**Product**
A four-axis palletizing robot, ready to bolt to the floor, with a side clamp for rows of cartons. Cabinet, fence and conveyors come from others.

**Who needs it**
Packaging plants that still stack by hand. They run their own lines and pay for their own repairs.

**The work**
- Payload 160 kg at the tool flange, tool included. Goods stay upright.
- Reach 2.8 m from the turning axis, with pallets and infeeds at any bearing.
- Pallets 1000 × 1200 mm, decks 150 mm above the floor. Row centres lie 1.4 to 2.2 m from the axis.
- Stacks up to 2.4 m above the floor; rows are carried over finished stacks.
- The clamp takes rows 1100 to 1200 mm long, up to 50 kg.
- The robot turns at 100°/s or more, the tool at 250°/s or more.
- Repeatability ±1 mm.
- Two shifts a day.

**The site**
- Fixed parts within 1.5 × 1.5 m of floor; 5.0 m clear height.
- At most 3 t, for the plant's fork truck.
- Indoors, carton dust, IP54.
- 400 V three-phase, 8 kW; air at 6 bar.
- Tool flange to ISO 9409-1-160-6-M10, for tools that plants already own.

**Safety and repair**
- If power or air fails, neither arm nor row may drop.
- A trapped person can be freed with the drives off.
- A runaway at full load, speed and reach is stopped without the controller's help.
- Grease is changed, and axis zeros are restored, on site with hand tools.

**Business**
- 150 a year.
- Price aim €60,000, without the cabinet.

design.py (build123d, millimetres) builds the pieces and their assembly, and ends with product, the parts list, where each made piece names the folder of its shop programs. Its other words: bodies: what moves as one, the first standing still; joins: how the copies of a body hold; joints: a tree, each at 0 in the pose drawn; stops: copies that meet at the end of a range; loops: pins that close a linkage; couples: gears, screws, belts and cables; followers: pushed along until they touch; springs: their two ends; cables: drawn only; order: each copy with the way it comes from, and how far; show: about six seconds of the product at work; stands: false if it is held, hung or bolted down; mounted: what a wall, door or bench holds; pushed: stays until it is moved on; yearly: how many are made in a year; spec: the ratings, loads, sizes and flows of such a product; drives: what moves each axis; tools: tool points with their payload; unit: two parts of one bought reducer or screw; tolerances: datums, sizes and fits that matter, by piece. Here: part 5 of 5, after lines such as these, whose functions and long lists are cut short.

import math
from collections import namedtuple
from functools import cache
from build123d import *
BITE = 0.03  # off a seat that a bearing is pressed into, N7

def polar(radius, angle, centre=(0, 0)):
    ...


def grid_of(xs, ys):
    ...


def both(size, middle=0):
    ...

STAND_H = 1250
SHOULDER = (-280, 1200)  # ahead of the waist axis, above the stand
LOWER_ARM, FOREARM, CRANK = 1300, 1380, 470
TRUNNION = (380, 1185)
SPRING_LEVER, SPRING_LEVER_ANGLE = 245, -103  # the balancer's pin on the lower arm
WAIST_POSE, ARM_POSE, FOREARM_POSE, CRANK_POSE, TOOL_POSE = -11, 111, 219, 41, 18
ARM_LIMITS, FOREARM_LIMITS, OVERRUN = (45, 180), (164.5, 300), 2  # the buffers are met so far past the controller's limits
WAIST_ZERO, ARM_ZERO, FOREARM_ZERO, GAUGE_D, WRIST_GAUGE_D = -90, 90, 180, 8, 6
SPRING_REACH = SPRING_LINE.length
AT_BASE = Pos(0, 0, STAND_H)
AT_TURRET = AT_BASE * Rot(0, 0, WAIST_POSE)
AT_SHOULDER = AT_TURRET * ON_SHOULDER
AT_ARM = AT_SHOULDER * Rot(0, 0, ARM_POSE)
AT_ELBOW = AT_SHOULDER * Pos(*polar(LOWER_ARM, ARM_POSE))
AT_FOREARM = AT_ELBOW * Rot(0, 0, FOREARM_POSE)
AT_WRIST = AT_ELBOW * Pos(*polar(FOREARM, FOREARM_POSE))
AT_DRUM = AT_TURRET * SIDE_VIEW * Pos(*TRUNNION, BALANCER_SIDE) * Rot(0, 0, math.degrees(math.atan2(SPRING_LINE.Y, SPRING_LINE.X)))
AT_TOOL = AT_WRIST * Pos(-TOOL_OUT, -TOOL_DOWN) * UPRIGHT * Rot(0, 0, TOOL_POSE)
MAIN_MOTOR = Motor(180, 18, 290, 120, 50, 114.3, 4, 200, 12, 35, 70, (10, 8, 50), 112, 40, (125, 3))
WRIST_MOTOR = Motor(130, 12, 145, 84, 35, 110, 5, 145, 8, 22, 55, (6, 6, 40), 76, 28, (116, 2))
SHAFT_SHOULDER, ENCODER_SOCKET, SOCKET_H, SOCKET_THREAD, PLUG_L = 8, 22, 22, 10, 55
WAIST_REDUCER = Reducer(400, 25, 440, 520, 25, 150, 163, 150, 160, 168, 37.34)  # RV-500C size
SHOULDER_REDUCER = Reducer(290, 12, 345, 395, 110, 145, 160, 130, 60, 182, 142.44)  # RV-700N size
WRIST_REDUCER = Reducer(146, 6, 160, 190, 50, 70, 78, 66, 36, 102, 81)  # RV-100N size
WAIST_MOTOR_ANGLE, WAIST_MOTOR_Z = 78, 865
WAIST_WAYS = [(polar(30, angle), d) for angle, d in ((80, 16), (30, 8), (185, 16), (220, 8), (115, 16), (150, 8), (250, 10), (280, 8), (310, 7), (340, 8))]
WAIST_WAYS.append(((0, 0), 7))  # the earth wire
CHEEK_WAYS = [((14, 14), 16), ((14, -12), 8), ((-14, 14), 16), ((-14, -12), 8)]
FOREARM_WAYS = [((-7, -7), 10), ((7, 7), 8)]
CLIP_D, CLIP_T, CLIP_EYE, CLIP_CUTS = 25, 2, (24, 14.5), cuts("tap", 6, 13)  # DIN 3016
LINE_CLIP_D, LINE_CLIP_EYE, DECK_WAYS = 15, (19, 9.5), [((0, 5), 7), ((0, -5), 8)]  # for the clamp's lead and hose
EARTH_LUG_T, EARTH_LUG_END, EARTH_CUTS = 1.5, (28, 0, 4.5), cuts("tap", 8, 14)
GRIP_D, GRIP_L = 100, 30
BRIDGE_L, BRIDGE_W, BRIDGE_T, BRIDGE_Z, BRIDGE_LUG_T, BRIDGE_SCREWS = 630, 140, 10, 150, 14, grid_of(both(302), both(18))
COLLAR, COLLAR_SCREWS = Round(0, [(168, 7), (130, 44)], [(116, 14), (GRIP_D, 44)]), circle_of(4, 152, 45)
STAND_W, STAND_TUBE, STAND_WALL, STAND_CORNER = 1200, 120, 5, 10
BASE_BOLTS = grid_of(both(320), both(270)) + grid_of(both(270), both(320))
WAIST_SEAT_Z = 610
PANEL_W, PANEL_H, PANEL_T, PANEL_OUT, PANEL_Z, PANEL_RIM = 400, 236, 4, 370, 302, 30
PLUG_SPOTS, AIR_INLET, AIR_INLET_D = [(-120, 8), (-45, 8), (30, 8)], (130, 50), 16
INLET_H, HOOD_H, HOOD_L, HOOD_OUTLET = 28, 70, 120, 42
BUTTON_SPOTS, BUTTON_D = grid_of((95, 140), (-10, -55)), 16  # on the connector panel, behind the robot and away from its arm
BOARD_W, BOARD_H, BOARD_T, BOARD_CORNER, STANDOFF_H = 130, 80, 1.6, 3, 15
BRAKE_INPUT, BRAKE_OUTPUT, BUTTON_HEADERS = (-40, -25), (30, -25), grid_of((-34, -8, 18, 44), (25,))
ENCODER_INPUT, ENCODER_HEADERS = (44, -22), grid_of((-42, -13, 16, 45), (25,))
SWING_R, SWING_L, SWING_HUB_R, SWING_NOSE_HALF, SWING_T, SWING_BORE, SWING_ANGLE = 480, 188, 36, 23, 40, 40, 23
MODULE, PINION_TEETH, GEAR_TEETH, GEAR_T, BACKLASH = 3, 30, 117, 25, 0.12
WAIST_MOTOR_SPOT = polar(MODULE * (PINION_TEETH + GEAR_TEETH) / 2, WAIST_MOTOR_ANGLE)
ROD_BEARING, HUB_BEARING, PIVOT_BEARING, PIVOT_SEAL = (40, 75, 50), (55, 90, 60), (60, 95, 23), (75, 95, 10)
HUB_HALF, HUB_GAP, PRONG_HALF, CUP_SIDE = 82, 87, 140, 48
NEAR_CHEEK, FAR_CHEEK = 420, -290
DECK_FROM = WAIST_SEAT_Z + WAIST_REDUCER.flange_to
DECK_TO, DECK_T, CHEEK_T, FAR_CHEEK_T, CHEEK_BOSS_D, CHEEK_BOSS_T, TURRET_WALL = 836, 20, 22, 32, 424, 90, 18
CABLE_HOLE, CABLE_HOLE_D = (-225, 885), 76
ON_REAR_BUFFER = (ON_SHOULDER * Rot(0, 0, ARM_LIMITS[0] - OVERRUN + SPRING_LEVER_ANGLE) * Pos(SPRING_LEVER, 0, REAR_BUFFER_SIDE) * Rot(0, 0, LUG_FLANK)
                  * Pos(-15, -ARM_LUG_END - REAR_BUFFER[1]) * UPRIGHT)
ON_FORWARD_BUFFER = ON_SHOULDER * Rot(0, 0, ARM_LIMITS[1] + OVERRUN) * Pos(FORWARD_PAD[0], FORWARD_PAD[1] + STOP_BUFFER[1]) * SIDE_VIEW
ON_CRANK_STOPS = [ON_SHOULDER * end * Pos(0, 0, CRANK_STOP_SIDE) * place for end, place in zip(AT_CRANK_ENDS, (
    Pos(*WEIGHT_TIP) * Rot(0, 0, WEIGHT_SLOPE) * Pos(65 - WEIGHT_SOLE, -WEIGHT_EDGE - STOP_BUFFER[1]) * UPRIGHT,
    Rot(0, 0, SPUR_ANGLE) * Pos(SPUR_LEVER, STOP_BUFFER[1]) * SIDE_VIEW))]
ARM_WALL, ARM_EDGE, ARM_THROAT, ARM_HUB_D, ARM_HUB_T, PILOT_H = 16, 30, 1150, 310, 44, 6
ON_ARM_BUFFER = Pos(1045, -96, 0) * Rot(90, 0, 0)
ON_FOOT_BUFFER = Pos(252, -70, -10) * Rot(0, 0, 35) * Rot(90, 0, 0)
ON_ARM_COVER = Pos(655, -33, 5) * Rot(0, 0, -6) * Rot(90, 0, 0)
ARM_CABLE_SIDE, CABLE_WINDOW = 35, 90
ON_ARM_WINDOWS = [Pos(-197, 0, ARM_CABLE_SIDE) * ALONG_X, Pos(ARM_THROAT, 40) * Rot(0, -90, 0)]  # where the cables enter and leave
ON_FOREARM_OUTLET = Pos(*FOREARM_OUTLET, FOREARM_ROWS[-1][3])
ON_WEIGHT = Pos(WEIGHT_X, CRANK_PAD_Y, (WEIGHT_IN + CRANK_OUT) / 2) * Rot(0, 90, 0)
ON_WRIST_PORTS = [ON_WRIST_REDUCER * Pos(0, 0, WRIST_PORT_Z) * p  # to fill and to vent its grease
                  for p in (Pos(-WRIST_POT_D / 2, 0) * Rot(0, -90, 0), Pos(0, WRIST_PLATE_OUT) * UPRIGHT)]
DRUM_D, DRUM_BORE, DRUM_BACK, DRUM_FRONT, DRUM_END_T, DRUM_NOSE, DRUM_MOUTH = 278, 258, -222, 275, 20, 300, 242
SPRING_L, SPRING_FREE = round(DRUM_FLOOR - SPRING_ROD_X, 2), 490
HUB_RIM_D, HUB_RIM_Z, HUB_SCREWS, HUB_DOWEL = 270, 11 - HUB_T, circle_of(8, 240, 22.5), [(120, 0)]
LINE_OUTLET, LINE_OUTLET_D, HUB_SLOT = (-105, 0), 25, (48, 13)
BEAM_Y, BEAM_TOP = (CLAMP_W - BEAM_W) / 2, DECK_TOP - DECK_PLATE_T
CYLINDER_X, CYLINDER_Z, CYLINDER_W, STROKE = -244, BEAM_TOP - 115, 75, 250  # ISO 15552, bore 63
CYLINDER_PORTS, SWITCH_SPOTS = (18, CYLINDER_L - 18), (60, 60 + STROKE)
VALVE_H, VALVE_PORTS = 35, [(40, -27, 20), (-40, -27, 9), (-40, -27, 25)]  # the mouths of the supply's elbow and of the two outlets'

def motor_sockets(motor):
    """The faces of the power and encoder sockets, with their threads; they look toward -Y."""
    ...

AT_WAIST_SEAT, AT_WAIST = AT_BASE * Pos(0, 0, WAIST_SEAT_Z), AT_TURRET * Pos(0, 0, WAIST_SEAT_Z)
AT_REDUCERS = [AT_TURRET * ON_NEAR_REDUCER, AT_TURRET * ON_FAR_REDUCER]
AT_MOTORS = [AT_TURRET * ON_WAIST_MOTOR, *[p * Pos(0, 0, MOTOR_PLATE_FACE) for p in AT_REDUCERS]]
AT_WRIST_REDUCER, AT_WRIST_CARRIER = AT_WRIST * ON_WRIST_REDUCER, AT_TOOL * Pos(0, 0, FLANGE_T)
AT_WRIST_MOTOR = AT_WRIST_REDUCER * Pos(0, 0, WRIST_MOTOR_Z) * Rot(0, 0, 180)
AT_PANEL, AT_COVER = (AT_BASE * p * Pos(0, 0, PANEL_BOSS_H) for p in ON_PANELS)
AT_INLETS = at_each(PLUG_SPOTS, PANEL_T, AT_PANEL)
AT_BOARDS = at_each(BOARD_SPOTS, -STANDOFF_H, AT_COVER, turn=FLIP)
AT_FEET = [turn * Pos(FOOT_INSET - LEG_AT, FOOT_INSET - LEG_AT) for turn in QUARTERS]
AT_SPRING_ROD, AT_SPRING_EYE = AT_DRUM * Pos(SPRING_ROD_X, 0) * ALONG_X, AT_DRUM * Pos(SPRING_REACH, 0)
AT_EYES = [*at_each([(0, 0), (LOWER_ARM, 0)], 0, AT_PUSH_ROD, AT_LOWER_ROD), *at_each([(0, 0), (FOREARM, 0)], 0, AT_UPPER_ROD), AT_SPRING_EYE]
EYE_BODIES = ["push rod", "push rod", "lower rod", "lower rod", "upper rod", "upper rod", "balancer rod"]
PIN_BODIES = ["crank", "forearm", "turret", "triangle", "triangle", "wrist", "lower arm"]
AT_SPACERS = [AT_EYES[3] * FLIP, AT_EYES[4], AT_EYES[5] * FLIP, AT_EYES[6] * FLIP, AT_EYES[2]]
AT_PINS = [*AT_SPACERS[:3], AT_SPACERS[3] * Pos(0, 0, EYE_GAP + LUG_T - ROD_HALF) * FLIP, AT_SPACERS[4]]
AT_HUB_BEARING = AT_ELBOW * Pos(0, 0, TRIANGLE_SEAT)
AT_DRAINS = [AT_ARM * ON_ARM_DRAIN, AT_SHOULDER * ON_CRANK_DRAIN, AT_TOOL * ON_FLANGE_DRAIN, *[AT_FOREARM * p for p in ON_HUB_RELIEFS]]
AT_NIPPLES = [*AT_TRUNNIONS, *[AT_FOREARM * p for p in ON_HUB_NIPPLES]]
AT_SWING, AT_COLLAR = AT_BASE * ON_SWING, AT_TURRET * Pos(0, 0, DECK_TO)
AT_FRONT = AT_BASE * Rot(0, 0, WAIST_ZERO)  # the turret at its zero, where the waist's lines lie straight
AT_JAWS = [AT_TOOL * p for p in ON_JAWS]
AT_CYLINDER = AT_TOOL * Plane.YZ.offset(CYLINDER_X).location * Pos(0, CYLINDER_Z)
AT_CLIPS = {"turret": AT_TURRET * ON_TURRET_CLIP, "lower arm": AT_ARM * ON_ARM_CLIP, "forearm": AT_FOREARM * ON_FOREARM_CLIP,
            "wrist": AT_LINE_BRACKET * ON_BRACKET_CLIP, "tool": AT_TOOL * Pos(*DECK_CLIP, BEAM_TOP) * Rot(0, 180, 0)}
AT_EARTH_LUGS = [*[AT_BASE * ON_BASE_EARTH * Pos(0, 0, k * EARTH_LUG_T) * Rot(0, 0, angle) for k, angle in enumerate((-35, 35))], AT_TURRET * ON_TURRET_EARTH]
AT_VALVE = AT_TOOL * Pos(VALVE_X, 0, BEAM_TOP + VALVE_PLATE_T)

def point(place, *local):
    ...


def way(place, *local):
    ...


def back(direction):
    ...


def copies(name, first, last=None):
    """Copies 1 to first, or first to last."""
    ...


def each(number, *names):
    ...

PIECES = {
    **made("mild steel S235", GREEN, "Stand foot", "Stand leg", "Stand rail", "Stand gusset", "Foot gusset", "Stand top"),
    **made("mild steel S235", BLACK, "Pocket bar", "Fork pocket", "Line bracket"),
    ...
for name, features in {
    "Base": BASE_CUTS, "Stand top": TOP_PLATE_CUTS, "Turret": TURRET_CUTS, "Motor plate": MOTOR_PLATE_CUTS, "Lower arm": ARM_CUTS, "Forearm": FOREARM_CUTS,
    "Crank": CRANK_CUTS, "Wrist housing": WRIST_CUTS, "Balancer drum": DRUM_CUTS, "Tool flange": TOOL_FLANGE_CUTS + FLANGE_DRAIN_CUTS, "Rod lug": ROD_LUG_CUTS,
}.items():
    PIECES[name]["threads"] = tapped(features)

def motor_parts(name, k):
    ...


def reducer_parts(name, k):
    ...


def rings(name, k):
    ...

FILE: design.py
def pin_parts(k):
    return ["Lug pin-1" if k == 5 else f"Rod pin-{k}", *each(k, "Pin spacer", "Pin cap", "Pin screw")]


def fork_parts(k):
    return each(k, "Fork pin", "Fork sleeve", "Fork pin screw") + copies("Fork sleeve screw", 4 * k - 3, 4 * k)


def pivot_parts(k):
    return each(k, "Pivot shaft", "Pivot spacer") + copies("Pivot bearing inner ring", 2 * k - 1, 2 * k) + copies("Pivot sleeve screw", 6 * k - 5, 6 * k)


JAW_HEADS = {1: "Sliding jaw head-1", 2: "Fixed jaw head-1"}


def jaw_parts(k):
    return [JAW_HEADS[k], *copies("Jaw post", 2 * k - 1, 2 * k), *copies("Jaw brace", 2 * k - 1, 2 * k), *each(k, "Middle jaw post", "Jaw plate", "Jaw pad"),
            *copies("Jaw plate screw", 6 * k - 5, 6 * k), *copies("Jaw head screw", 10 * k - 9, 10 * k), *copies("Brace screw", 4 * k - 3, 4 * k)]


def several(**counts):
    return [copy for name, count in counts.items() for copy in copies(name.replace("_", " "), count)]


BODIES = {
    "base": ["Base-1"],
    "turret": [*several(Turret=1, Tube_lip_seal=1, Waist_reducer_case=1, Waist_main_bearing=2, Waist_case_screw=17, Main_motor_stator=3, Main_motor_brake=3,
                        Main_motor_encoder=3, Motor_screw=12, Power_plug=3, Encoder_plug=3, Shoulder_reducer_case=2, Shoulder_main_bearing=4, Motor_plate=2,
                        Shoulder_case_screw=32, Grease_plug=6, Trunnion_pin=2, Trunnion_screw=8, Cheek_grommet=2, Grease_nipple=2, Stop_dog=1,
                        Waist_buffer=1, Rear_buffer=1, Forward_buffer=1, Crank_stop_buffer=2, Harness_collar=1, Collar_screw=4),
               "Harness grommet-2", "Earth lug-3", "Earth screw-2", "Waist O-ring-1", *copies("Motor O-ring", 3), *copies("Shoulder O-ring", 2), *pin_parts(5)],
    "centre gear": several(Centre_gear=1, Waist_reducer_input=1, Gear_screw=6),
    "swing stop": ["Swing stop-1"],
    "waist rotor": each(1, "Main motor rotor", "Waist pinion", "Pinion washer", "Pinion screw"),
    "lower arm rotor": ["Main motor rotor-2", "Shoulder reducer input-1", "Shoulder input screw-1"],
    "crank rotor": ["Main motor rotor-3", "Shoulder reducer input-2", "Shoulder input screw-2"],
    "lower arm": [*each(1, "Lower arm", "Shoulder reducer carrier", "Arm cover", "Tail buffer", "Crank buffer", "Hub O-ring", "Sealing cap", "Drain plug",
                        "Triangle stub shaft", "Triangle cap", "Elbow screw"),
                  *several(Shoulder_carrier_screw=18, Arm_cover_screw=4, Arm_grommet=2, Crank_support_shaft=1, Support_shaft_screw=8),
                  "Hub bearing inner ring-1", "Support bearing inner ring-1", *pin_parts(4), *pivot_parts(1)],
    "crank": [*several(Crank=1, Counterweight=1, Weight_dowel=1, Weight_screw=4, Support_bearing_outer_ring=1, Support_circlip=1), "Hub O-ring-2", "Drain plug-2",
              "Shoulder reducer carrier-2", *copies("Shoulder carrier screw", 19, 36), *fork_parts(1)],
    "balancer drum": several(Balancer_drum=1, Drum_cover=1, Drum_cover_screw=8, Rod_guide=1, Rod_bush=2, Rod_wiper=1, Trunnion_bush=2,
                             Outer_spring=1, Middle_spring=1, Inner_spring=1),
    "balancer rod": each(1, "Balancer rod", "Balancer eye", "Eye stud", "Spring plate", "Spring plate screw"),
    "forearm": [*several(Forearm=1, Forearm_grommet=1, Window_edging=1, Pivot_bearing_outer_ring=4, Pivot_lip_seal=4), *fork_parts(2),
                *copies("Grease nipple", 3, 4), *copies("Drain plug", 4, 5)],
    "push rod": ["Push rod-1"],
    "lower rod": ["Lower rod-1"],
    "upper rod": ["Upper rod-1"],
    "triangle": ["Triangle-1", "Hub bearing outer ring-1", "Hub circlip-1", *pin_parts(1), *pin_parts(2)],
    "wrist": [*several(Wrist_housing=1, Wrist_sleeve=1, Wrist_pivot_screw=1, Wrist_reducer_case=1, Wrist_main_bearing=2, Wrist_case_screw=8, Wrist_motor_stator=1,
                       Wrist_motor_brake=1, Wrist_motor_encoder=1, Wrist_motor_screw=4, Wrist_motor_plug=1, Wrist_grease_plug=2, Line_bracket=1, Line_bracket_screw=2),
              "Encoder plug-4", "Wrist O-ring-1", "Wrist motor O-ring-1", *pin_parts(3), *pivot_parts(2)],
    "tool rotor": ["Wrist motor rotor-1", "Wrist reducer input-1", "Wrist input screw-1"],
    "tool": [*several(Tool_flange=1, Wrist_reducer_carrier=1, Flange_screw=8, Clamp_hub=1, Clamp_dowel=2, Clamp_deck=1, Clamp_screw=6, Clamp_beam=2, Deck_screw=8,
                      Slot_nut=16, Guide_slot_nut=16, Beam_end_plate=2, Beam_end_screw=8, Guide_rail=2, Guide_rail_screw=16, Jaw_saddle=2, Saddle_screw=4,
                      Clamp_cylinder=1, Cylinder_switch=2, Cylinder_hanger=2, Hanger_screw=2, Cylinder_screw=8, Valve_plate=1, Valve_plate_screw=4,
                      Solenoid_valve=1, Valve_screw=2, Valve_hood=1, Hood_screw=4, Hub_screw=8, Floating_hanger_screw=2, Hanger_washer=2, Spiral_tray=1,
                      Deck_grommet=1), *jaw_parts(2), "Flange O-ring-1", "Drain plug-3"],
    "sliding jaw": [*several(Clamp_cylinder_rod=1, Rod_coupler=1, Rod_lock_nut=2, Rod_lug=1, Guide_block=4, Guide_block_screw=16), *jaw_parts(1),
                    *copies("Jaw head screw", 21, 22)],
}
for k, (eye, pin) in enumerate(zip(EYE_BODIES, PIN_BODIES), 1):
    BODIES[eye] += each(k, "Rod bearing outer ring", "Rod circlip")
    BODIES[pin] += each(k, "Rod bearing inner ring")
CLIP_PARTS = dict(zip(AT_CLIPS, zip(several(Cable_clip=3, Line_clip=2), copies("Clip screw", 5))))
for body, parts in CLIP_PARTS.items():
    BODIES[body] += parts

EYE_PIECES = ["Push rod-1", "Push rod-1", "Lower rod-1", "Lower rod-1", "Upper rod-1", "Upper rod-1", "Balancer eye-1"]
JOINS = [
    # MIG fillet welds
    *[[f"Stand leg-{k}", other, "weld"] for k in range(1, 5) for other in (f"Stand foot-{k}", "Stand top-1")],
    *[[a, b, "weld"] for side in range(4) for end in (0, 1) for leg in [(side + end) % 4 + 1] for k in [2 * side + end + 1] for a, b in (
        (f"Stand rail-{side + 1}", f"Stand leg-{leg}"), (f"Stand rail-{side + 5}", f"Stand leg-{leg}"),
        (f"Stand gusset-{k}", f"Stand leg-{leg}"), (f"Stand gusset-{k}", f"Stand rail-{side + 5}"),
        (f"Foot gusset-{k}", f"Stand leg-{leg}"), (f"Foot gusset-{k}", f"Stand foot-{leg}"))],
    *[[rail, "Stand top-1", "weld"] for rail in copies("Stand rail", 5, 8)],
    *[[f"Pocket bar-{k}", f"Fork pocket-{(k + 1) // 2}", "weld"] for k in range(1, 5)],
    *[[f"Jaw pad-{k}", f"Jaw plate-{k}", "glue"] for k in (1, 2)],
    *[[f"Rod {part}-{k}", eye, kind] for k, eye in enumerate(EYE_PIECES, 1) for part, kind in (("bearing outer ring", "press"), ("circlip", "snap"))],
    ["Hub bearing outer ring-1", "Triangle-1", "press"], ["Hub circlip-1", "Triangle-1", "snap"],
    ["Support bearing outer ring-1", "Crank-1", "press"], ["Support circlip-1", "Crank-1", "snap"],
    *[[part, "Forearm-1", "press"] for part in several(Pivot_bearing_outer_ring=4, Pivot_lip_seal=4, Forearm_grommet=1, Window_edging=1)],
    *[[part, "Balancer drum-1", "press"] for part in several(Rod_guide=1, Trunnion_bush=2)],
    *[[part, "Rod guide-1", "press"] for part in several(Rod_bush=2, Rod_wiper=1)],
    *[[dowel, "Stand top-1", "press"] for dowel in copies("Base dowel", 2)], *[[post, "Base-1", "press"] for post in copies("Stop post", 2)],
    *[[part, "Turret-1", "press"] for part in several(Tube_lip_seal=1, Stop_dog=1, Cheek_grommet=2)], ["Waist buffer-1", "Stop dog-1", "press"],
    *[[part, "Lower arm-1", "press"] for part in several(Sealing_cap=1, Arm_grommet=2)],
    ["Harness grommet-1", "Harness bridge-1", "press"], ["Harness grommet-2", "Harness collar-1", "press"], ["Deck grommet-1", "Clamp deck-1", "press"],
    ["Weight dowel-1", "Crank-1", "press"], ["Clamp dowel-1", "Clamp hub-1", "press"], ["Clamp dowel-2", "Clamp deck-1", "press"],
]

UP, DOWN, NEAR, FAR = [0, 0, 1], [0, 0, -1], way(AT_SHOULDER), back(way(AT_SHOULDER))
ALONG_CLAMP, ALONG_DRUM = way(AT_TOOL, 1, 0, 0), way(AT_DRUM, 1, 0, 0)


def hinge(name, parent, body, place, axis=NEAR, **words):
    return {"name": name, "type": "hinge", "on": parent, "moves": body, "at": point(place), "axis": axis, **words}


# Behind the controller's limits the waist meets its stop at 182 degrees either way, the lower arm its buffers at 47 back and 92 forward,
# and the forearm at 17.5 up and 122 down. The stops hold the drives' peak torque; buffers and dog are renewed after a crash.
WAIST_FROM_FRONT, ARM_RANGE, CRANK_RANGE = WAIST_POSE - WAIST_ZERO, [limit - ARM_POSE for limit in ARM_LIMITS], [limit - FOREARM_POSE for limit in FOREARM_LIMITS]
BALANCER_TRAVEL = round(math.dist(polar(SPRING_LEVER, SPRING_LEVER_ANGLE + ARM_LIMITS[1] + OVERRUN, SHOULDER), TRUNNION) - SPRING_REACH, 2)
ELBOW_RANGE = [180 - between - FOREARM_POSE + ARM_POSE for between in (155.5, 20)]
ARM_FREE, CRANK_FREE = {"crank": -14.5, "tool": 90 - TOOL_POSE}, {"lower arm": 29, "tool": 90 - TOOL_POSE}

JOINTS = [
    hinge("waist", "base", "turret", AT_WAIST * Pos(0, 0, 85), UP, range=both(180, -WAIST_FROM_FRONT)),
    hinge("lower arm", "turret", "lower arm", AT_REDUCERS[0] * Pos(0, 0, 70), range=ARM_RANGE, after=ARM_FREE),
    hinge("crank", "turret", "crank", AT_REDUCERS[1] * Pos(0, 0, 70), range=CRANK_RANGE, after=CRANK_FREE),
    hinge("elbow", "lower arm", "forearm", AT_ELBOW, range=ELBOW_RANGE, after=CRANK_FREE),
    hinge("wrist pivot", "forearm", "wrist", AT_WRIST, range=sorted(back(CRANK_RANGE)), after=CRANK_FREE),
    hinge("tool", "wrist", "tool", AT_WRIST_REDUCER * Pos(0, 0, 35), UP, range=both(360, -TOOL_POSE)),
    {"name": "jaw", "type": "slide", "on": "tool", "moves": "sliding jaw", "at": point(AT_CYLINDER), "axis": ALONG_CLAMP, "range": [0, STROKE]},
    hinge("crank pin", "crank", "push rod", AT_EYES[0], range=sorted(back(ELBOW_RANGE)), after=CRANK_FREE),
    hinge("lug pin", "turret", "lower rod", AT_EYES[2], range=ARM_RANGE, after=ARM_FREE),
    hinge("triangle", "lower arm", "triangle", AT_HUB_BEARING * Pos(0, 0, HUB_BEARING[2] / 2), range=sorted(back(ARM_RANGE)), after=ARM_FREE),
    hinge("front pin", "triangle", "upper rod", AT_EYES[4], range=CRANK_RANGE, after=CRANK_FREE),
    # The drum only rocks, some 40 degrees, as the lower arm leads it; its hinge has no range of its own
    hinge("trunnion", "turret", "balancer drum", AT_DRUM),
    {"name": "balancer", "type": "slide", "on": "balancer drum", "moves": "balancer rod", "at": point(AT_DRUM, DRUM_FRONT, 0, 0),
     "axis": ALONG_DRUM, "range": [-6, BALANCER_TRAVEL]},
    hinge("swing stop", "base", "swing stop", AT_SWING * Pos(0, 0, SWING_T / 2), UP, range=both(SWING_ANGLE)),
    hinge("centre gear", "turret", "centre gear", AT_WAIST * Pos(0, 0, 85), UP),
    hinge("waist rotor", "turret", "waist rotor", AT_MOTORS[0], UP),
    hinge("lower arm rotor", "turret", "lower arm rotor", AT_MOTORS[1]),
    hinge("crank rotor", "turret", "crank rotor", AT_MOTORS[2]),
    hinge("tool rotor", "wrist", "tool rotor", AT_WRIST_MOTOR, UP),
]


def put(parts, source=None, travel=120):
    step = {"put": [parts] if isinstance(parts, str) else parts}
    return {**step, "from": source, "travel": travel} if source else step


def from_aside(parts, side):
    """Brought in level, then lowered."""
    return {"put": parts, "path": [[0, 0, 200], [500 * v for v in side]]}


def in_turn(source, *parts, travel=120):
    return [put(part, source, travel) for part in parts]


def group(name, source, travel, *steps):
    """Built aside, then brought in."""
    return [{"group": name, "steps": list(steps)}, put(f"@{name}", source, travel)]


def eye_steps(eyes):
    return [put(EYE_PIECES[eyes[0] - 1]), *[step for k in eyes for step in in_turn(NEAR, rings("Rod", k), f"Rod circlip-{k}")]]


def pin_step(k):
    return put(pin_parts(k)[0], way(AT_PINS[k - 1]), 160)


def cap_steps(k):
    return in_turn(back(way(AT_PINS[k - 1])), *pin_parts(k)[2:], travel=35)


def rod_steps(name, eyes, first, second, swing):
    """A levelling rod goes onto its first pin, over the spacer, and is swung in with the other spacer lying in the recess of its eye."""
    built, brought = group(name, NEAR, 90, *eye_steps(eyes), put(f"Pin spacer-{second}", way(AT_SPACERS[second - 1])))
    return [pin_step(first), put(f"Pin spacer-{first}", NEAR, 90), built, {**brought, "turn": {"at": point(AT_PINS[first - 1]), "axis": NEAR, "angle": swing}},
            *cap_steps(first), pin_step(second), *cap_steps(second)]


def fork_steps(k):
    pin, sleeve, screw, *ring = fork_parts(k)
    return [put(pin, NEAR, 130), *in_turn(FAR, sleeve, ring, screw, travel=105)]


def pivot_steps(k):
    near, far = 2 * k - 1, 2 * k
    return [*in_turn(FAR, rings("Pivot", far), f"Pivot lip seal-{far}"),
            *in_turn(NEAR, f"Pivot spacer-{k}", rings("Pivot", near), f"Pivot lip seal-{near}", travel=150)]


def motor_steps(k):
    place = AT_MOTORS[k - 1]
    return [put(copies("Motor screw", 4 * k - 3, 4 * k), way(place), 380), put(each(k, "Power plug", "Encoder plug"), way(place, 0, -1, 0), 40)]


def shoulder_steps(k, side):
    return [*in_turn(side, reducer_parts("Shoulder", k), copies("Shoulder carrier screw", 18 * k - 17, 18 * k), f"Shoulder O-ring-{k}", f"Motor plate-{k}",
                     copies("Shoulder case screw", 16 * k - 15, 16 * k), copies("Grease plug", 2 * k - 1, 2 * k), f"Motor O-ring-{k + 1}", travel=220),
            *group(f"shoulder motor {k}", side, 220, put(motor_parts("Main motor", k + 1)),
                   *in_turn(back(side), *each(k, "Shoulder reducer input", "Shoulder input screw"))), *motor_steps(k + 1)]


def clip_steps(body, travel=40):
    return in_turn(way(AT_CLIPS[body]), *CLIP_PARTS[body], travel=travel)


def jaw_steps(k):
    inward = way(AT_JAWS[k - 1], 1, 0, 0)
    lug, lug_screws = (["Rod lug-1"], copies("Jaw head screw", 21, 22)) if k == 1 else ([], [])
    return [put(JAW_HEADS[k]), put([*copies("Jaw post", 2 * k - 1, 2 * k), f"Middle jaw post-{k}", *lug], DOWN), put(copies("Jaw brace", 2 * k - 1, 2 * k), DOWN),
            put(copies("Brace screw", 4 * k - 3, 4 * k), back(inward)), put(copies("Jaw head screw", 10 * k - 9, 10 * k) + lug_screws, UP)]


def jaw_plate_steps(k):
    return in_turn(way(AT_JAWS[k - 1], 1, 0, 0), f"Jaw plate-{k}", copies("Jaw plate screw", 6 * k - 5, 6 * k), f"Jaw pad-{k}", travel=160)


PANEL_OUTWARD, COVER_OUTWARD = way(AT_PANEL), way(AT_COVER)
ORDER = [
    put(copies("Stand foot", 4)), put(copies("Stand leg", 4), UP), put(copies("Foot gusset", 8), UP),
    *in_turn(UP, copies("Stand rail", 4)[::2], copies("Stand rail", 4)[1::2], copies("Stand gusset", 8), copies("Stand rail", 5, 8)[::2],
             copies("Stand rail", 5, 8)[1::2], "Stand top-1", travel=800),
    *[from_aside([f"Floor anchor-{3 * k + n}" for n in numbers], way(foot, *side))
      for k, foot in enumerate(AT_FEET) for numbers, side in (((1, 3), (0, -1, 0)), ((2,), (-1, 0, 0)))],
    *group("waist", UP, 200,
           put("Turret-1"), *in_turn(DOWN, "Stop dog-1", "Waist buffer-1"), put("Rear buffer-1", way(AT_TURRET * ON_REAR_BUFFER)),
           put("Forward buffer-1", way(AT_TURRET * ON_FORWARD_BUFFER)), *[put(f"Crank stop buffer-{k}", way(AT_TURRET * p)) for k, p in enumerate(ON_CRANK_STOPS, 1)],
           *group("waist reducer", DOWN, 150, put(reducer_parts("Waist", 1) + ["Waist reducer input-1"]),
                  *in_turn(UP, "Centre gear-1", copies("Gear screw", 6), "Waist O-ring-1"),
                  *in_turn(DOWN, "Tube O-ring-1", "Cable tube-1", copies("Tube screw", 4), "Waist drain plug-1", travel=260)),
           put(copies("Waist case screw", 17), DOWN, 200),
           *group("base", DOWN, 200, put("Base-1"), *in_turn(UP, *each(1, "Swing stop", "Swing stop bush", "Swing stop screw"), copies("Stop post", 2))),
           put(copies("Waist carrier screw", 12), DOWN, 660),
           *in_turn(UP, "Tube lip seal-1", "Harness collar-1", copies("Collar screw", 4), "Harness grommet-2"),
           *in_turn(DOWN, *copies("Earth lug", 2), "Earth screw-1", travel=660),
           *group("harness bridge", DOWN, 150, put("Harness bridge-1"), put("Harness grommet-1", UP)), put(copies("Bridge screw", 4), DOWN, 150)),
    *[from_aside([f"Base bolt-{k}" for k, (x, _) in enumerate(BASE_BOLTS, 1) if x * side > 0], [side, 0, 0]) for side in (1, -1)],
    *in_turn(UP, copies("Base dowel", 2), "Motor O-ring-1"),
    *group("waist motor", UP, 650, put(motor_parts("Main motor", 1)), *in_turn(DOWN, *each(1, "Waist pinion", "Pinion washer", "Pinion screw"))),
    *motor_steps(1), put(copies("Grease plug", 5, 6), UP), *clip_steps("turret"),
    *in_turn(NEAR, "Cheek grommet-1", "Earth lug-3", "Earth screw-2"), put("Cheek grommet-2", FAR),
    *group("lower arm", way(AT_ARM, 1, 0, 0), 700,
           put("Lower arm-1"), *in_turn(NEAR, "Sealing cap-1", "Hub O-ring-1"), put("Drain plug-1", way(AT_DRAINS[0])), *clip_steps("lower arm", 260),
           *[put(f"Arm grommet-{k}", back(way(AT_ARM * place)), 40) for k, place in enumerate(ON_ARM_WINDOWS, 1)],
           *group("balancer eye", NEAR, 200, *eye_steps([7]), put("Eye stud-1", back(ALONG_DRUM)), pin_step(4), put("Pin spacer-4", FAR)), *cap_steps(4),
           put("Tail buffer-1", way(AT_ARM * ON_ARM_BUFFER)), put("Crank buffer-1", way(AT_ARM * ON_FOOT_BUFFER)),
           *in_turn(FAR, "Crank support shaft-1", copies("Support shaft screw", 8)),
           *group("crank", FAR, 250, put("Crank-1"), *in_turn(NEAR, rings("Support", 1), "Support circlip-1"), put("Hub O-ring-2", FAR),
                  put("Drain plug-2", way(AT_DRAINS[1])), put("Weight dowel-1", way(AT_SHOULDER * ON_WEIGHT)))),
    *shoulder_steps(1, NEAR), *shoulder_steps(2, FAR),
    *group("forearm", way(AT_ARM, 1, 0, 0), 300, put("Forearm-1"), *pivot_steps(1), *pivot_steps(2), *clip_steps("forearm", 200),
           put("Forearm grommet-1", FAR), put("Window edging-1", way(AT_FOREARM, 0, 1, 0)),
           *[put(f"Grease nipple-{k}", way(AT_NIPPLES[k - 1])) for k in (3, 4)], *[put(f"Drain plug-{k}", way(AT_DRAINS[k - 1])) for k in (4, 5)]),
    put("Pivot shaft-1", FAR, 280), *in_turn(NEAR, "Triangle stub shaft-1", copies("Pivot sleeve screw", 6)),
    *group("push rod", way(AT_SHOULDER, 1, 1, 0), 300, *eye_steps([1, 2])), *fork_steps(1), *fork_steps(2),
    *group("triangle", NEAR, 120, put("Triangle-1"), *in_turn(NEAR, rings("Hub", 1), "Hub circlip-1")),
    *in_turn(NEAR, "Triangle cap-1", "Elbow screw-1", travel=200),
    *group("wrist", way(AT_FOREARM, 1, 0, 0), 300,
           put("Wrist housing-1"), *[put(f"Wrist grease plug-{k}", way(AT_WRIST * port)) for k, port in enumerate(ON_WRIST_PORTS, 1)],
           *group("wrist reducer", DOWN, 120, put(reducer_parts("Wrist", 1)), put("Wrist O-ring-1", UP, 20)),
           put(copies("Wrist case screw", 8), DOWN),
           *group("tool flange", DOWN, 120, put("Tool flange-1"), put("Flange O-ring-1", UP), put("Drain plug-3", way(AT_DRAINS[2]))),
           *in_turn(DOWN, copies("Flange screw", 8), "Line bracket-1", copies("Line bracket screw", 2)), *clip_steps("wrist"),
           put("Wrist motor O-ring-1", UP, 400),
           *group("wrist motor", UP, 400, put(motor_parts("Wrist motor", 1)), *in_turn(DOWN, "Wrist reducer input-1", "Wrist input screw-1")),
           put(copies("Wrist motor screw", 4), UP, 400), put(["Wrist motor plug-1", "Encoder plug-4"], FAR)),
    put("Pivot shaft-2", NEAR, 280), *in_turn(FAR, "Wrist sleeve-1", copies("Pivot sleeve screw", 7, 12), "Wrist pivot screw-1"),
    *rod_steps("lower rod", [3, 4], first=1, second=5, swing=30),
    *rod_steps("upper rod", [5, 6], first=3, second=2, swing=12),
    *group("balancer drum", back(ALONG_DRUM), 450, put("Balancer drum-1"),
           *group("rod guide", back(ALONG_DRUM), 560, put("Rod guide-1"), put("Rod bush-1", back(ALONG_DRUM))),
           *in_turn(ALONG_DRUM, "Rod bush-2", "Rod wiper-1"), put("Trunnion bush-1", NEAR), put("Trunnion bush-2", FAR)),
    *in_turn(NEAR, "Trunnion pin-1", copies("Trunnion screw", 4), "Grease nipple-1"), *in_turn(FAR, "Trunnion pin-2", copies("Trunnion screw", 5, 8), "Grease nipple-2"),
    *in_turn(back(ALONG_DRUM), *each(1, "Balancer rod", "Outer spring", "Middle spring", "Inner spring", "Spring plate", "Spring plate screw"),
             "Drum cover-1", copies("Drum cover screw", 8), travel=600),
    *in_turn(way(AT_ARM * ON_ARM_COVER), "Arm cover-1", copies("Arm cover screw", 4), travel=40),
    *in_turn(way(AT_SHOULDER * ON_WEIGHT), "Counterweight-1", copies("Weight screw", 4), travel=220),
    *[step for k in (1, 2) for step in group(
        f"fork pocket {k}", UP, 120, put(f"Fork pocket-{k}"), put(copies("Pocket bar", 2 * k - 1, 2 * k), DOWN),
        put(copies("Lifting eye", 2 * k - 1, 2 * k), UP), put(copies("Lifting eye nut", 2 * k - 1, 2 * k), DOWN, 40))],
    put(copies("Pocket screw", 8), UP), put("Panel gasket-1", PANEL_OUTWARD), put("Panel gasket-2", COVER_OUTWARD),
    *group("connector panel", PANEL_OUTWARD, 120, put("Connector panel-1"),
           *in_turn(PANEL_OUTWARD, several(Drive_supply_socket=1, Panel_socket=2), copies("Inlet screw", 12), several(Air_coupling=1, Brake_release_button=4)),
           put(copies("Panel nut", 5), COVER_OUTWARD)),
    *group("service cover", COVER_OUTWARD, 120, put("Service cover-1"),
           put(copies("Board standoff", 8), PANEL_OUTWARD), put(copies("Board screw", 8), COVER_OUTWARD),
           *in_turn(PANEL_OUTWARD, each(1, "Brake release board", "Encoder battery board"), copies("Board screw", 9, 16))),
    put(copies("Panel screw", 6), PANEL_OUTWARD), put(copies("Panel screw", 7, 12), COVER_OUTWARD),
    put(several(Drive_supply_plug=1, Panel_plug=2), PANEL_OUTWARD),
    *in_turn(DOWN, "Floor cover-1", copies("Floor cover screw", 6), travel=350),
    *group("clamp hub", DOWN, 60, put("Clamp hub-1"), put("Clamp dowel-1", UP)), put(copies("Clamp screw", 6), DOWN),
    *group("clamp", DOWN, 150,
           put(copies("Clamp beam", 2)), put(several(Slot_nut=16, Guide_slot_nut=16), ALONG_CLAMP, 1400),
           *in_turn(UP, ["Clamp deck-1", "Valve plate-1"], several(Deck_screw=8, Valve_plate_screw=4)),
           *in_turn(DOWN, copies("Guide rail", 2), copies("Guide rail screw", 16)),
           *in_turn(back(ALONG_CLAMP), copies("Guide block", 3, 4), copies("Guide block", 2), travel=220),
           *in_turn(back(ALONG_CLAMP), "Beam end plate-1", copies("Beam end screw", 4)), *in_turn(ALONG_CLAMP, "Beam end plate-2", copies("Beam end screw", 5, 8)),
           put(["Cylinder hanger-2", "Deck grommet-1"], DOWN),
           *in_turn(UP, copies("Hanger screw", 2), "Solenoid valve-1", copies("Valve screw", 2), "Valve hood-1", copies("Hood screw", 4),
                    "Clamp dowel-2"), *clip_steps("tool"),
           *group("cylinder", back(ALONG_CLAMP), 100, put(several(Clamp_cylinder=1, Clamp_cylinder_rod=1, Cylinder_switch=2)),
                  *in_turn(back(ALONG_CLAMP), "Cylinder hanger-1", copies("Cylinder screw", 4), "Rod lock nut-1", "Rod coupler-1", "Rod lock nut-2", travel=350)),
           put(copies("Cylinder screw", 5, 8), ALONG_CLAMP), *in_turn(UP, copies("Hanger washer", 2), copies("Floating hanger screw", 2), "Spiral tray-1"),
           *group("sliding jaw", back(ALONG_CLAMP), 200, *jaw_steps(1)), put(copies("Guide block screw", 16), DOWN, 700), *jaw_plate_steps(1),
           put(copies("Jaw saddle", 2), DOWN), *group("fixed jaw", DOWN, 120, *jaw_steps(2)), put(copies("Saddle screw", 4), DOWN), *jaw_plate_steps(2)),
    # Turning the tool brings each of these out from under the wrist, to the driver.
    *[{"put": [f"Hub screw-{k}"], "path": [[0, 0, 55], way(AT_TOOL, 0, math.copysign(300, y), 0)]} for k, (_, y) in enumerate(HUB_SCREWS, 1)],
]

# Supplies, all from the controller's cabinet, which holds their breakers and fuses, and whose two-channel stop circuit halts the axes,
# lets the brakes fall in and then takes the torque off the drives:
#   Drive supply plug: 400 V three-phase from four servo drives. Waist, lower arm and crank motors 24 A, 60 A at peak, on 70 A contacts,
#                 in 4 x 6 mm2, to 75 A plugs; tool motor 5 A, 15 A at peak, on 16 A contacts, in 4 x 1.5 mm2, to a 20 A plug.
#                 Each motor cable holds its earth and its brake's pair.
#                 An earth wire of 10 mm2 goes to a screw of its own in the base, and on to one on the turret.
#   Panel plug 1: 5 V 1 A and the serial pairs of the four encoders, by way of the battery board (3.6 V keeps their turns count);
#                 each encoder cable's screen runs through that board on a pin of its own, and is earthed there through the brass standoffs;
#                 24 V 5 A and the four brake outputs, 1 A each, by way of the brake release board, where a button lifts each brake by hand.
#                 A 40 V suppressor across each coil ends its current in half the coil's time constant.
#   Panel plug 2: 24 V 1 A, two outputs for the clamp's valve, and inputs for its pressure switch and the two cylinder switches.
#   Air coupling: 6 bar for the clamp. The valve keeps its place and its check valve the air, so the clamp holds if either supply fails.
# All lines are robot cable and hose for 360 degrees of twist a metre; the waist asks 260.
# The four lines to the wrist run in one corrugated conduit, which isn't drawn
def via(body, place, *points):
    """Points of a cable on one body: x, y, z, and a direction where it matters."""
    return [[body, point(place, *p[:3]), way(place, *Vector(p[3:]).normalized()) if p[3:] else None] for p in points]


def cable(d, *parts, finish="black rubber"):
    points = [p for part in parts for p in part]
    runs = [(Vector(b[1]) - Vector(a[1])).normalized() for a, b in zip(points, points[1:])]
    ways = [(a + b).normalized() for a, b in zip(runs[:1] + runs, runs + runs[-1:])]
    return {"d": d, "finish": finish, "through": [[body, at, given or [round(v, 3) for v in w]] for (body, at, given), w in zip(points, ways)]}


def from_inlet(k, y):
    return via("base", AT_INLETS[k], (0, y, -16, 0, 0, -1), (0, y, -110))


def at_board(k, spot, sense):
    """At the plug in a board's header."""
    return via("base", AT_BOARDS[k], *[(*spot, BOARD_T + (10.5, 7.5)[k], 0, 0, sense), (*spot, 90, 0, 0, sense)][::sense])


def at_earth(body, k, sense):
    return via(body, AT_EARTH_LUGS[k], (*EARTH_LUG_END, sense, 0, 0))


def up_the_waist(k, side):
    """From that side of the base, under the bridge and up through its grommet. A belly above it gives the length that the twist takes."""
    (x, y), _ = WAIST_WAYS[k]
    top = DECK_TO + COLLAR.outside[-1][1]
    u, v, _ = point(AT_FRONT, x, y, 0)
    twisted = [via("base", AT_FRONT * Rot(0, 0, WAIST_FROM_FRONT * (z - BRIDGE_Z) / (top - GRIP_L - BRIDGE_Z)), (out * x, out * y, z))[0] for out, z in ((2.5, 340), (1.1, 580))]
    return [*via("base", AT_BASE, (u, side * 160 - v, BRIDGE_Z - GRIP_L, 0, 0, -1), (u, side * 80, BRIDGE_Z - GRIP_L - 80 + side * v, 0, -side, 0)),
            *via("base", AT_FRONT, (x, y, BRIDGE_Z - GRIP_L, 0, 0, 1), (x, y, BRIDGE_Z + 5, 0, 0, 1)), *twisted,
            *via("turret", AT_TURRET, (x, y, top - GRIP_L, 0, 0, 1), (x, y, top + 5, 0, 0, 1))]


def into_plug(body, place, motor, k):
    return via(body, place * motor_sockets(motor)[k][0], (0, 0, PLUG_L - SOCKET_THREAD, 0, 0, -1))


def through_cheek(cheek, k):
    (dx, dz), _ = CHEEK_WAYS[k]
    x, z, out = CABLE_HOLE[0] + dx, CABLE_HOLE[1] + dz, -math.copysign(1, cheek)
    return via("turret", AT_TURRET, (x, -cheek - out * 90, z, 0, out, 0), (x, -cheek + out * 15, z, 0, out, 0))


BUNDLE = grid_of(both(4.5), both(4.5))


def through_clip(body, k, sense=1):
    return via(body, AT_CLIPS[body] * Pos(0, *CLIP_EYE), *[(x, *BUNDLE[k], sense, 0, 0) for x in both(10 * sense)])


def up_the_arms(k):
    """The k-th of the four lines to the wrist. A loop on the turret's deck gives to the shoulder, and one in the forearm's hump to the elbow."""
    u, v = BUNDLE[k]
    side = ARM_CABLE_SIDE + u
    return [*up_the_waist(6 + k, 1 if k == 1 else -1),
            *via("turret", AT_TURRET, (35 - u, -75, 928 + v), (135 - u, -200, 875 + v, 0, -1, -0.3)), *through_clip("turret", k, -1),
            *via("turret", AT_TURRET, (-70, -255 + u, 850 + v, -1, 0, 0), (-120 + u, -180, 850 + v, -0.1, 1, 0), (-160, -95 + u, 850 + v, -1, 0.7, 0),
                 (-222 + u, -45, 895 + v, 0, 1, 0.6), (-175, 10 - u, 905 + v, 1, 0, 0.4)),
            *via("lower arm", AT_ARM, (-235, -v, side, 1, 0, 0), (-160, -v, side, 1, 0, 0), (100, 110 - v, side + 25), (400, 150 - v, side)),
            *through_clip("lower arm", k), *via("lower arm", AT_ARM, (950, 70 - v, u), (ARM_THROAT - 20, 50 - v, u, 1, 0, 0)),
            *via("forearm", AT_FOREARM, (150 - v, -85, u, 0, -1, 0), (130 - v, -205, u, 0, -1, 0), (230, -270 - v, u, 1, 0, 0), (500, -170 - v, u)),
            *through_clip("forearm", 3 - k), *via("forearm", AT_FOREARM, (1000, -60 - v, u))]


def to_wrist_motor(k):
    """Out of the forearm's far side, in a loop that gives to the wrist pivot."""
    spot, _ = FOREARM_WAYS[k]
    return [*via("forearm", AT_FOREARM * ON_FOREARM_OUTLET, (*spot, 18, 0, 0, -1), (*spot, -10, 0, 0, -1)),
            *via("wrist", AT_WRIST, (140 + 15 * k, 60, -200 - 15 * k, -0.6, -1, -0.3), (-90, 15 + 50 * k, -235, -1, 0, 0)),
            *into_plug("wrist", AT_WRIST_MOTOR, WRIST_MOTOR, k)]


def down_to_clamp(k, end):
    """Out of the forearm's last window, in a hanging loop to the clip on the wrist's bracket. From there lead and hose, bonded one over the other, are a
    heat-set flat spiral of 5.3 m in the tray, like a clock's spring. The tool's range takes 5.2 m wound on the hub, and has room for 5.4 m along the wall.
    The inner end goes down through the deck, and is clipped under it."""
    spot, _ = DECK_WAYS[k - 2]
    apart = 7.5 * (k - 2.5)
    z, (eye, off) = HUB_RIM_Z + 8 - apart, LINE_CLIP_EYE
    spiral = [(*polar(212 - 2.5 * n, angle), z, *polar(1, angle - 90), 0) for n, angle in enumerate(range(-72, -1963, -45))]
    return [*via("forearm", AT_FOREARM, (1105 - apart, 25, apart, 1, 1, 0)),
            *via("wrist", AT_WRIST, (135 + apart, -90, apart, -0.2, -1, 0), (50, -210 - apart, -110, -1, -0.2, -0.3), (-30, -222 - apart, -70, -0.2, 0, 1)),
            *via("wrist", AT_CLIPS["wrist"], *[(x, eye + apart, off, 1, 0, 0) for x in both(10)]),
            *via("tool", AT_TOOL, *spiral, (LINE_OUTLET[0], spot[1], BEAM_TOP + 6, 0, 0, -1), (-145, spot[1] - 25, BEAM_TOP - 36, -1, -0.8, 0)),
            *via("tool", AT_CLIPS["tool"], *[(x, eye - apart, off, 1, 0, 0) for x in (-10, 45)]),
            *via("tool", AT_TOOL, (-303, -50 - 2 * apart, BEAM_TOP + 4, -1, 1, 0.9)), *via("tool", AT_VALVE, (*end, -1, 0, 0))]


CABLES = [
    # Power and encoder of each main motor
    *[cable(WAIST_WAYS[k][1], start, up_the_waist(k, 1 if k % 2 else -1), via("turret", AT_TURRET, *deck), through_cheek(cheek, hole),
            via("turret", AT_TURRET, *outside), into_plug("turret", AT_MOTORS[k // 2], MAIN_MOTOR, k % 2))
      for k, (start, deck, cheek, hole, outside) in enumerate((
          (from_inlet(0, 32), [(-32, 68, 935), (-120, 125, 912)], FAR_CHEEK, 0, [(-130, 430, 990), (0, 470, 1090)]),
          (at_board(1, ENCODER_HEADERS[0], 1), [(0, 50, 950), (-110, 110, 940)], FAR_CHEEK, 1, [(-130, 410, 1000), (0, 430, 1160)]),
          (from_inlet(0, 12), [(-68, -40, 935), (-125, -170, 900)], NEAR_CHEEK, 2, [(-272, -690, 950)]),
          (at_board(1, ENCODER_HEADERS[1], 1), [(-45, -55, 918), (-100, -180, 878)], NEAR_CHEEK, 3, [(-268, -750, 940)]),
          (from_inlet(0, -12), [(-60, 50, 932), (-170, 105, 905)], FAR_CHEEK, 2, [(-272, 560, 950)]),
          (at_board(1, ENCODER_HEADERS[2], 1), [(-65, 25, 915), (-175, 90, 880)], FAR_CHEEK, 3, [(-272, 620, 950)])))],
    # Power and encoder of the wrist motor, the clamp's signals and its air
    cable(10, from_inlet(0, -32), up_the_arms(0), to_wrist_motor(0)),
    cable(8, at_board(1, ENCODER_HEADERS[3], 1), up_the_arms(1), to_wrist_motor(1)),
    cable(7, from_inlet(2, 0), up_the_arms(2), down_to_clamp(2, (72, 0, 20))),
    cable(8, via("base", AT_PANEL, (*AIR_INLET, PANEL_T - 22, 0, 0, -1)), up_the_arms(3), down_to_clamp(3, VALVE_PORTS[0])),
    # Earth
    cable(7, from_inlet(0, 47), via("base", AT_BASE, (-120, -110, 470), (-85, -85, 555)), at_earth("base", 0, -1)),
    cable(7, at_earth("base", 1, 1), via("base", AT_BASE, (45, -110, 520, 0, 0, -1)), up_the_waist(10, -1),
          via("turret", AT_TURRET, (-22, -45, 945), (-75, -190, 885)), through_cheek(NEAR_CHEEK, 1),
          via("turret", AT_TURRET, (-180, -NEAR_CHEEK - 42, 868, 1, 0, 0)), at_earth("turret", 2, -1)),
    # The boards and the brake release buttons
    cable(10, from_inlet(1, -30), at_board(1, ENCODER_INPUT, -1)),
    cable(8, from_inlet(1, -45), at_board(0, BRAKE_INPUT, -1)),
    cable(8, at_board(0, BRAKE_OUTPUT, 1), via("base", AT_INLETS[0], (0, -48, -110, 0, 0, 1), (0, -48, -16, 0, 0, 1))),
    *[cable(4, via("base", AT_PANEL, (*spot, PANEL_T - 30, 0, 0, -1)), via("base", AT_BASE, *[(250, y, 260 + 6 * k) for y in both(100)]), at_board(0, header, -1))
      for k, (spot, header) in enumerate(zip(BUTTON_SPOTS, BUTTON_HEADERS))],
    # The cylinder's two hoses and two switch leads droop over the near beam.
    *[cable(d, via("tool", AT_VALVE, (*start, -1, 0, 0), (-105, *start[1:], -1, 0, 0), (-145 - 8 * k, -75, 20, 0, -1, 0)),
            via("tool", AT_TOOL, (-495 - 8 * k, -205, -25), (-330, -220 - 8 * k, -85, 1, 0, 0)),
            via("tool", AT_TOOL * Pos(CYLINDER_X + x, 0, CYLINDER_Z - CYLINDER_W / 2), (10, -200, 50), (0, -70, z - 6, 0, 1, 0), (0, y, z, 0, 1, 0)))
      for k, (d, start, x, y, z) in enumerate([*[(8, port, x, -10, -12) for port, x in zip(VALVE_PORTS[1:], CYLINDER_PORTS)],
                                               *[(3, (-72, side, 20), x, -4, -2) for side, x in zip(both(5), SWITCH_SPOTS)]])],
    *[cable(d, via("base", AT_INLETS[k], (0, -HOOD_L / 2 - 30, INLET_H + HOOD_OUTLET, 0, -1, 0)),
            via("base", Location(), (x + 30 + 20 * k, -595, STAND_H + 50), (x, -660, 1120, 0, 0, -1), (x - 20, -650, 680), (2 * x + 80, -640, 260),
                (x + 40, -500, d / 2 + 4), (150, -60 - 40 * k, d / 2, 1, 0, 0), (STAND_W / 2, -60 - 40 * k, d / 2, 1, 0, 0)))
      for k, (d, x) in enumerate(((24, -175), (18, -152), (12, -135)))],
]


def bored_in_line(xs, d, half, size, position=0.04):
    """Pairs of bores that are finished in one set-up. The first pair holds the datums, and its alignment is gauged for the set-up."""
    return {"general": "ISO 2768-mK", "datums": [[xs[0] - d / 2 - 5, 0, -half], [xs[0] - d / 2, 0, 20 - half]],
            "features": [{"at": [x, 0, z], "d": d, "size": size, **({"position": position} if x == xs[0] else {})} for x in xs for z in both(half - 20)]}


product = {
    "name": "Four-axis palletizing robot arm, 160 kg, on its stand, with a pneumatic clamp",
    "yearly": 150,
    "pieces": PIECES,
    "bodies": BODIES,
    "joins": JOINS,
    "joints": JOINTS,
    "stops": [{"joint": "jaw", "at": end, "between": ["Clamp cylinder rod-1", "Clamp cylinder-1"]} for end in (0, STROKE)]
             + [{"joint": "swing stop", "at": end, "between": ["Swing stop-1", post]} for end, post in zip(both(-SWING_ANGLE), copies("Stop post", 2))]
             + [{"joint": joint, "at": end + past, "between": pair} for joint, ends, pairs in (
                 ("lower arm", ARM_RANGE, (["Lower arm-1", "Rear buffer-1"], ["Lower arm-1", "Forward buffer-1"])),
                 ("crank", CRANK_RANGE, (["Counterweight-1", "Crank stop buffer-1"], ["Crank-1", "Crank stop buffer-2"])))
                for end, past, pair in zip(ends, both(OVERRUN), pairs)],
    "followers": [{"joint": "swing stop", "between": ["Swing stop-1", "Waist buffer-1"], "pushed": True}],
    "loops": [{"between": [EYE_BODIES[k], PIN_BODIES[k]], "at": point(AT_EYES[k]), "axis": NEAR} for k in (1, 3, 5, 6)],
    "couples": [
        {"follows": "centre gear", "drive": "waist", "ratio": -WAIST_REDUCER.ratio, "between": ["Waist reducer input-1", "Waist reducer carrier-1"], "unit": True},
        {"follows": "waist rotor", "drive": "centre gear", "ratio": -GEAR_TEETH / PINION_TEETH, "between": ["Waist pinion-1", "Centre gear-1"]},
        *[{"follows": f"{joint} rotor", "drive": joint, "ratio": SHOULDER_REDUCER.ratio,
           "between": each(k, "Shoulder reducer input", "Shoulder reducer carrier"), "unit": True}
          for k, joint in ((1, "lower arm"), (2, "crank"))],
        {"follows": "tool rotor", "drive": "tool", "ratio": WRIST_REDUCER.ratio, "between": ["Wrist reducer input-1", "Wrist reducer carrier-1"], "unit": True},
    ],

    # The springs are shot peened, with ground ends, and the middle one is wound left-handed.
    "springs": [{"copy": name, "from": ["balancer drum", point(AT_SPRING_ROD, 0, 0, SPRING_L)], "to": ["balancer rod", point(AT_SPRING_ROD)]}
                for name in ("Outer spring-1", "Middle spring-1", "Inner spring-1")],
    # Rated: the motor's torque x the ratio x 0.85, or the reducer's rating if that is less. The cylinder clamps on its rod side, at 6 bar.
    # With 160 kg the lower arm holds 5.6 kN m at most, and 3.3 after its springs; the rods carry the forearm's moment to the crank.
    "drives": [
        {"joint": "waist", "by": motor_parts("Main motor", 1)[:2], "rated": 4900, "peak": 12250, "speed": 120, "brake": True},
        {"joint": "lower arm", "by": motor_parts("Main motor", 2)[:2], "rated": 5800, "peak": 14400, "speed": 125, "brake": True},
        {"joint": "crank", "by": motor_parts("Main motor", 3)[:2], "rated": 5800, "peak": 14400, "speed": 125, "brake": True},
        {"joint": "tool", "by": motor_parts("Wrist motor", 1)[:2], "rated": 530, "peak": 1500, "speed": 300, "brake": True},
        {"joint": "jaw", "by": ["Clamp cylinder-1", "Clamp cylinder rod-1"], "rated": 1680, "peak": 1870, "speed": 300},
    ],
    # The payload is the robot's, at its flange. This clamp is for rows of 50 kg: its pads hold 1.7 kN at a friction of 0.5,
    # against 1.0 kN when such a row is lifted at 0.5 g and swung at full speed and reach.
    "tools": [{"on": "Tool flange-1", "at": point(AT_TOOL), "payload_kg": 160}],
    "cables": CABLES,
    "order": ORDER,
    "show": [
        {"move": {"waist": -110, "lower arm": 0, "crank": -10, "tool": 10}, "seconds": 1.3},
        {"move": {"lower arm": 12, "crank": 14}, "seconds": 0.7},
        {"move": {"jaw": 200}, "seconds": 0.7},
        {"move": {"lower arm": -8, "crank": -25}, "seconds": 0.7},
        {"move": {"waist": 30, "lower arm": 15, "crank": -15, "tool": -120}, "seconds": 1.5},
        {"move": {"lower arm": 42, "crank": 28}, "seconds": 0.8},
        {"move": {"jaw": 0}, "seconds": 0.7},
        {"move": {"waist": 0, "lower arm": 0, "crank": 0, "tool": 0}, "seconds": 1},
    ],
    "stands": False,
    "mounted": several(Stand_foot=4, Floor_anchor=12),
    "tolerances": {  # the registers of the reducers and the pivots' bores; the base's dowel holes are reamed through base and stand at assembly
        "Base": {"general": "ISO 2768-mK", "features": [{"at": [0, 0, WAIST_SEAT_Z + 10], "d": WAIST_REDUCER.carrier_d, "size": "H8"}]},
        "Turret": {"general": "ISO 2768-mK", "datums": [[0, -WAIST_REDUCER.body_d / 2 - 10, DECK_FROM], [0, -WAIST_REDUCER.body_d / 2, DECK_FROM + 8]],
                   "features": [*[{"at": [SHOULDER[0], y, SHOULDER[1]], "d": SHOULDER_REDUCER.body_d, "size": "H8", "position": 0.2} for y in (10 - NEAR_CHEEK, -10 - FAR_CHEEK)],
                                {"at": [0, 0, DECK_FROM + 8], "d": WAIST_REDUCER.body_d, "size": "H8"},
                                {"at": [*WAIST_MOTOR_SPOT, WAIST_MOTOR_Z - 5], "d": MAIN_MOTOR.spigot, "size": "H8", "position": 0.15}]},  # keeps the gears' backlash
        "Lower arm": bored_in_line([LOWER_ARM], PIVOT_SEAL[0], PRONG_HALF, "H7"),
        "Wrist housing": bored_in_line([0], PIVOT_SEAL[0], PRONG_HALF, "H7"),
        # 95 N7; at the edge of its zone a cup tilts the shaft by 2 minutes of arc, which tapered rollers bear
        "Forearm": bored_in_line([0, FOREARM], PIVOT_BEARING[1] - BITE, HUB_HALF, [-0.015, 0.02], position=0.13),
        "together": [["Base", "Stand top"]],
    },
    "spec": {"grams": 2335000, "volts": 400, "watts": 8000, "ip": 54, "mates": [["Tool flange-1", "PCD 160"]],
             "loads": [{"on": "Tool flange-1", "newtons": 1570, "way": DOWN, "at": point(AT_TOOL)}, {"in": "Clamp cylinder-1", "bar": 6}]},
}
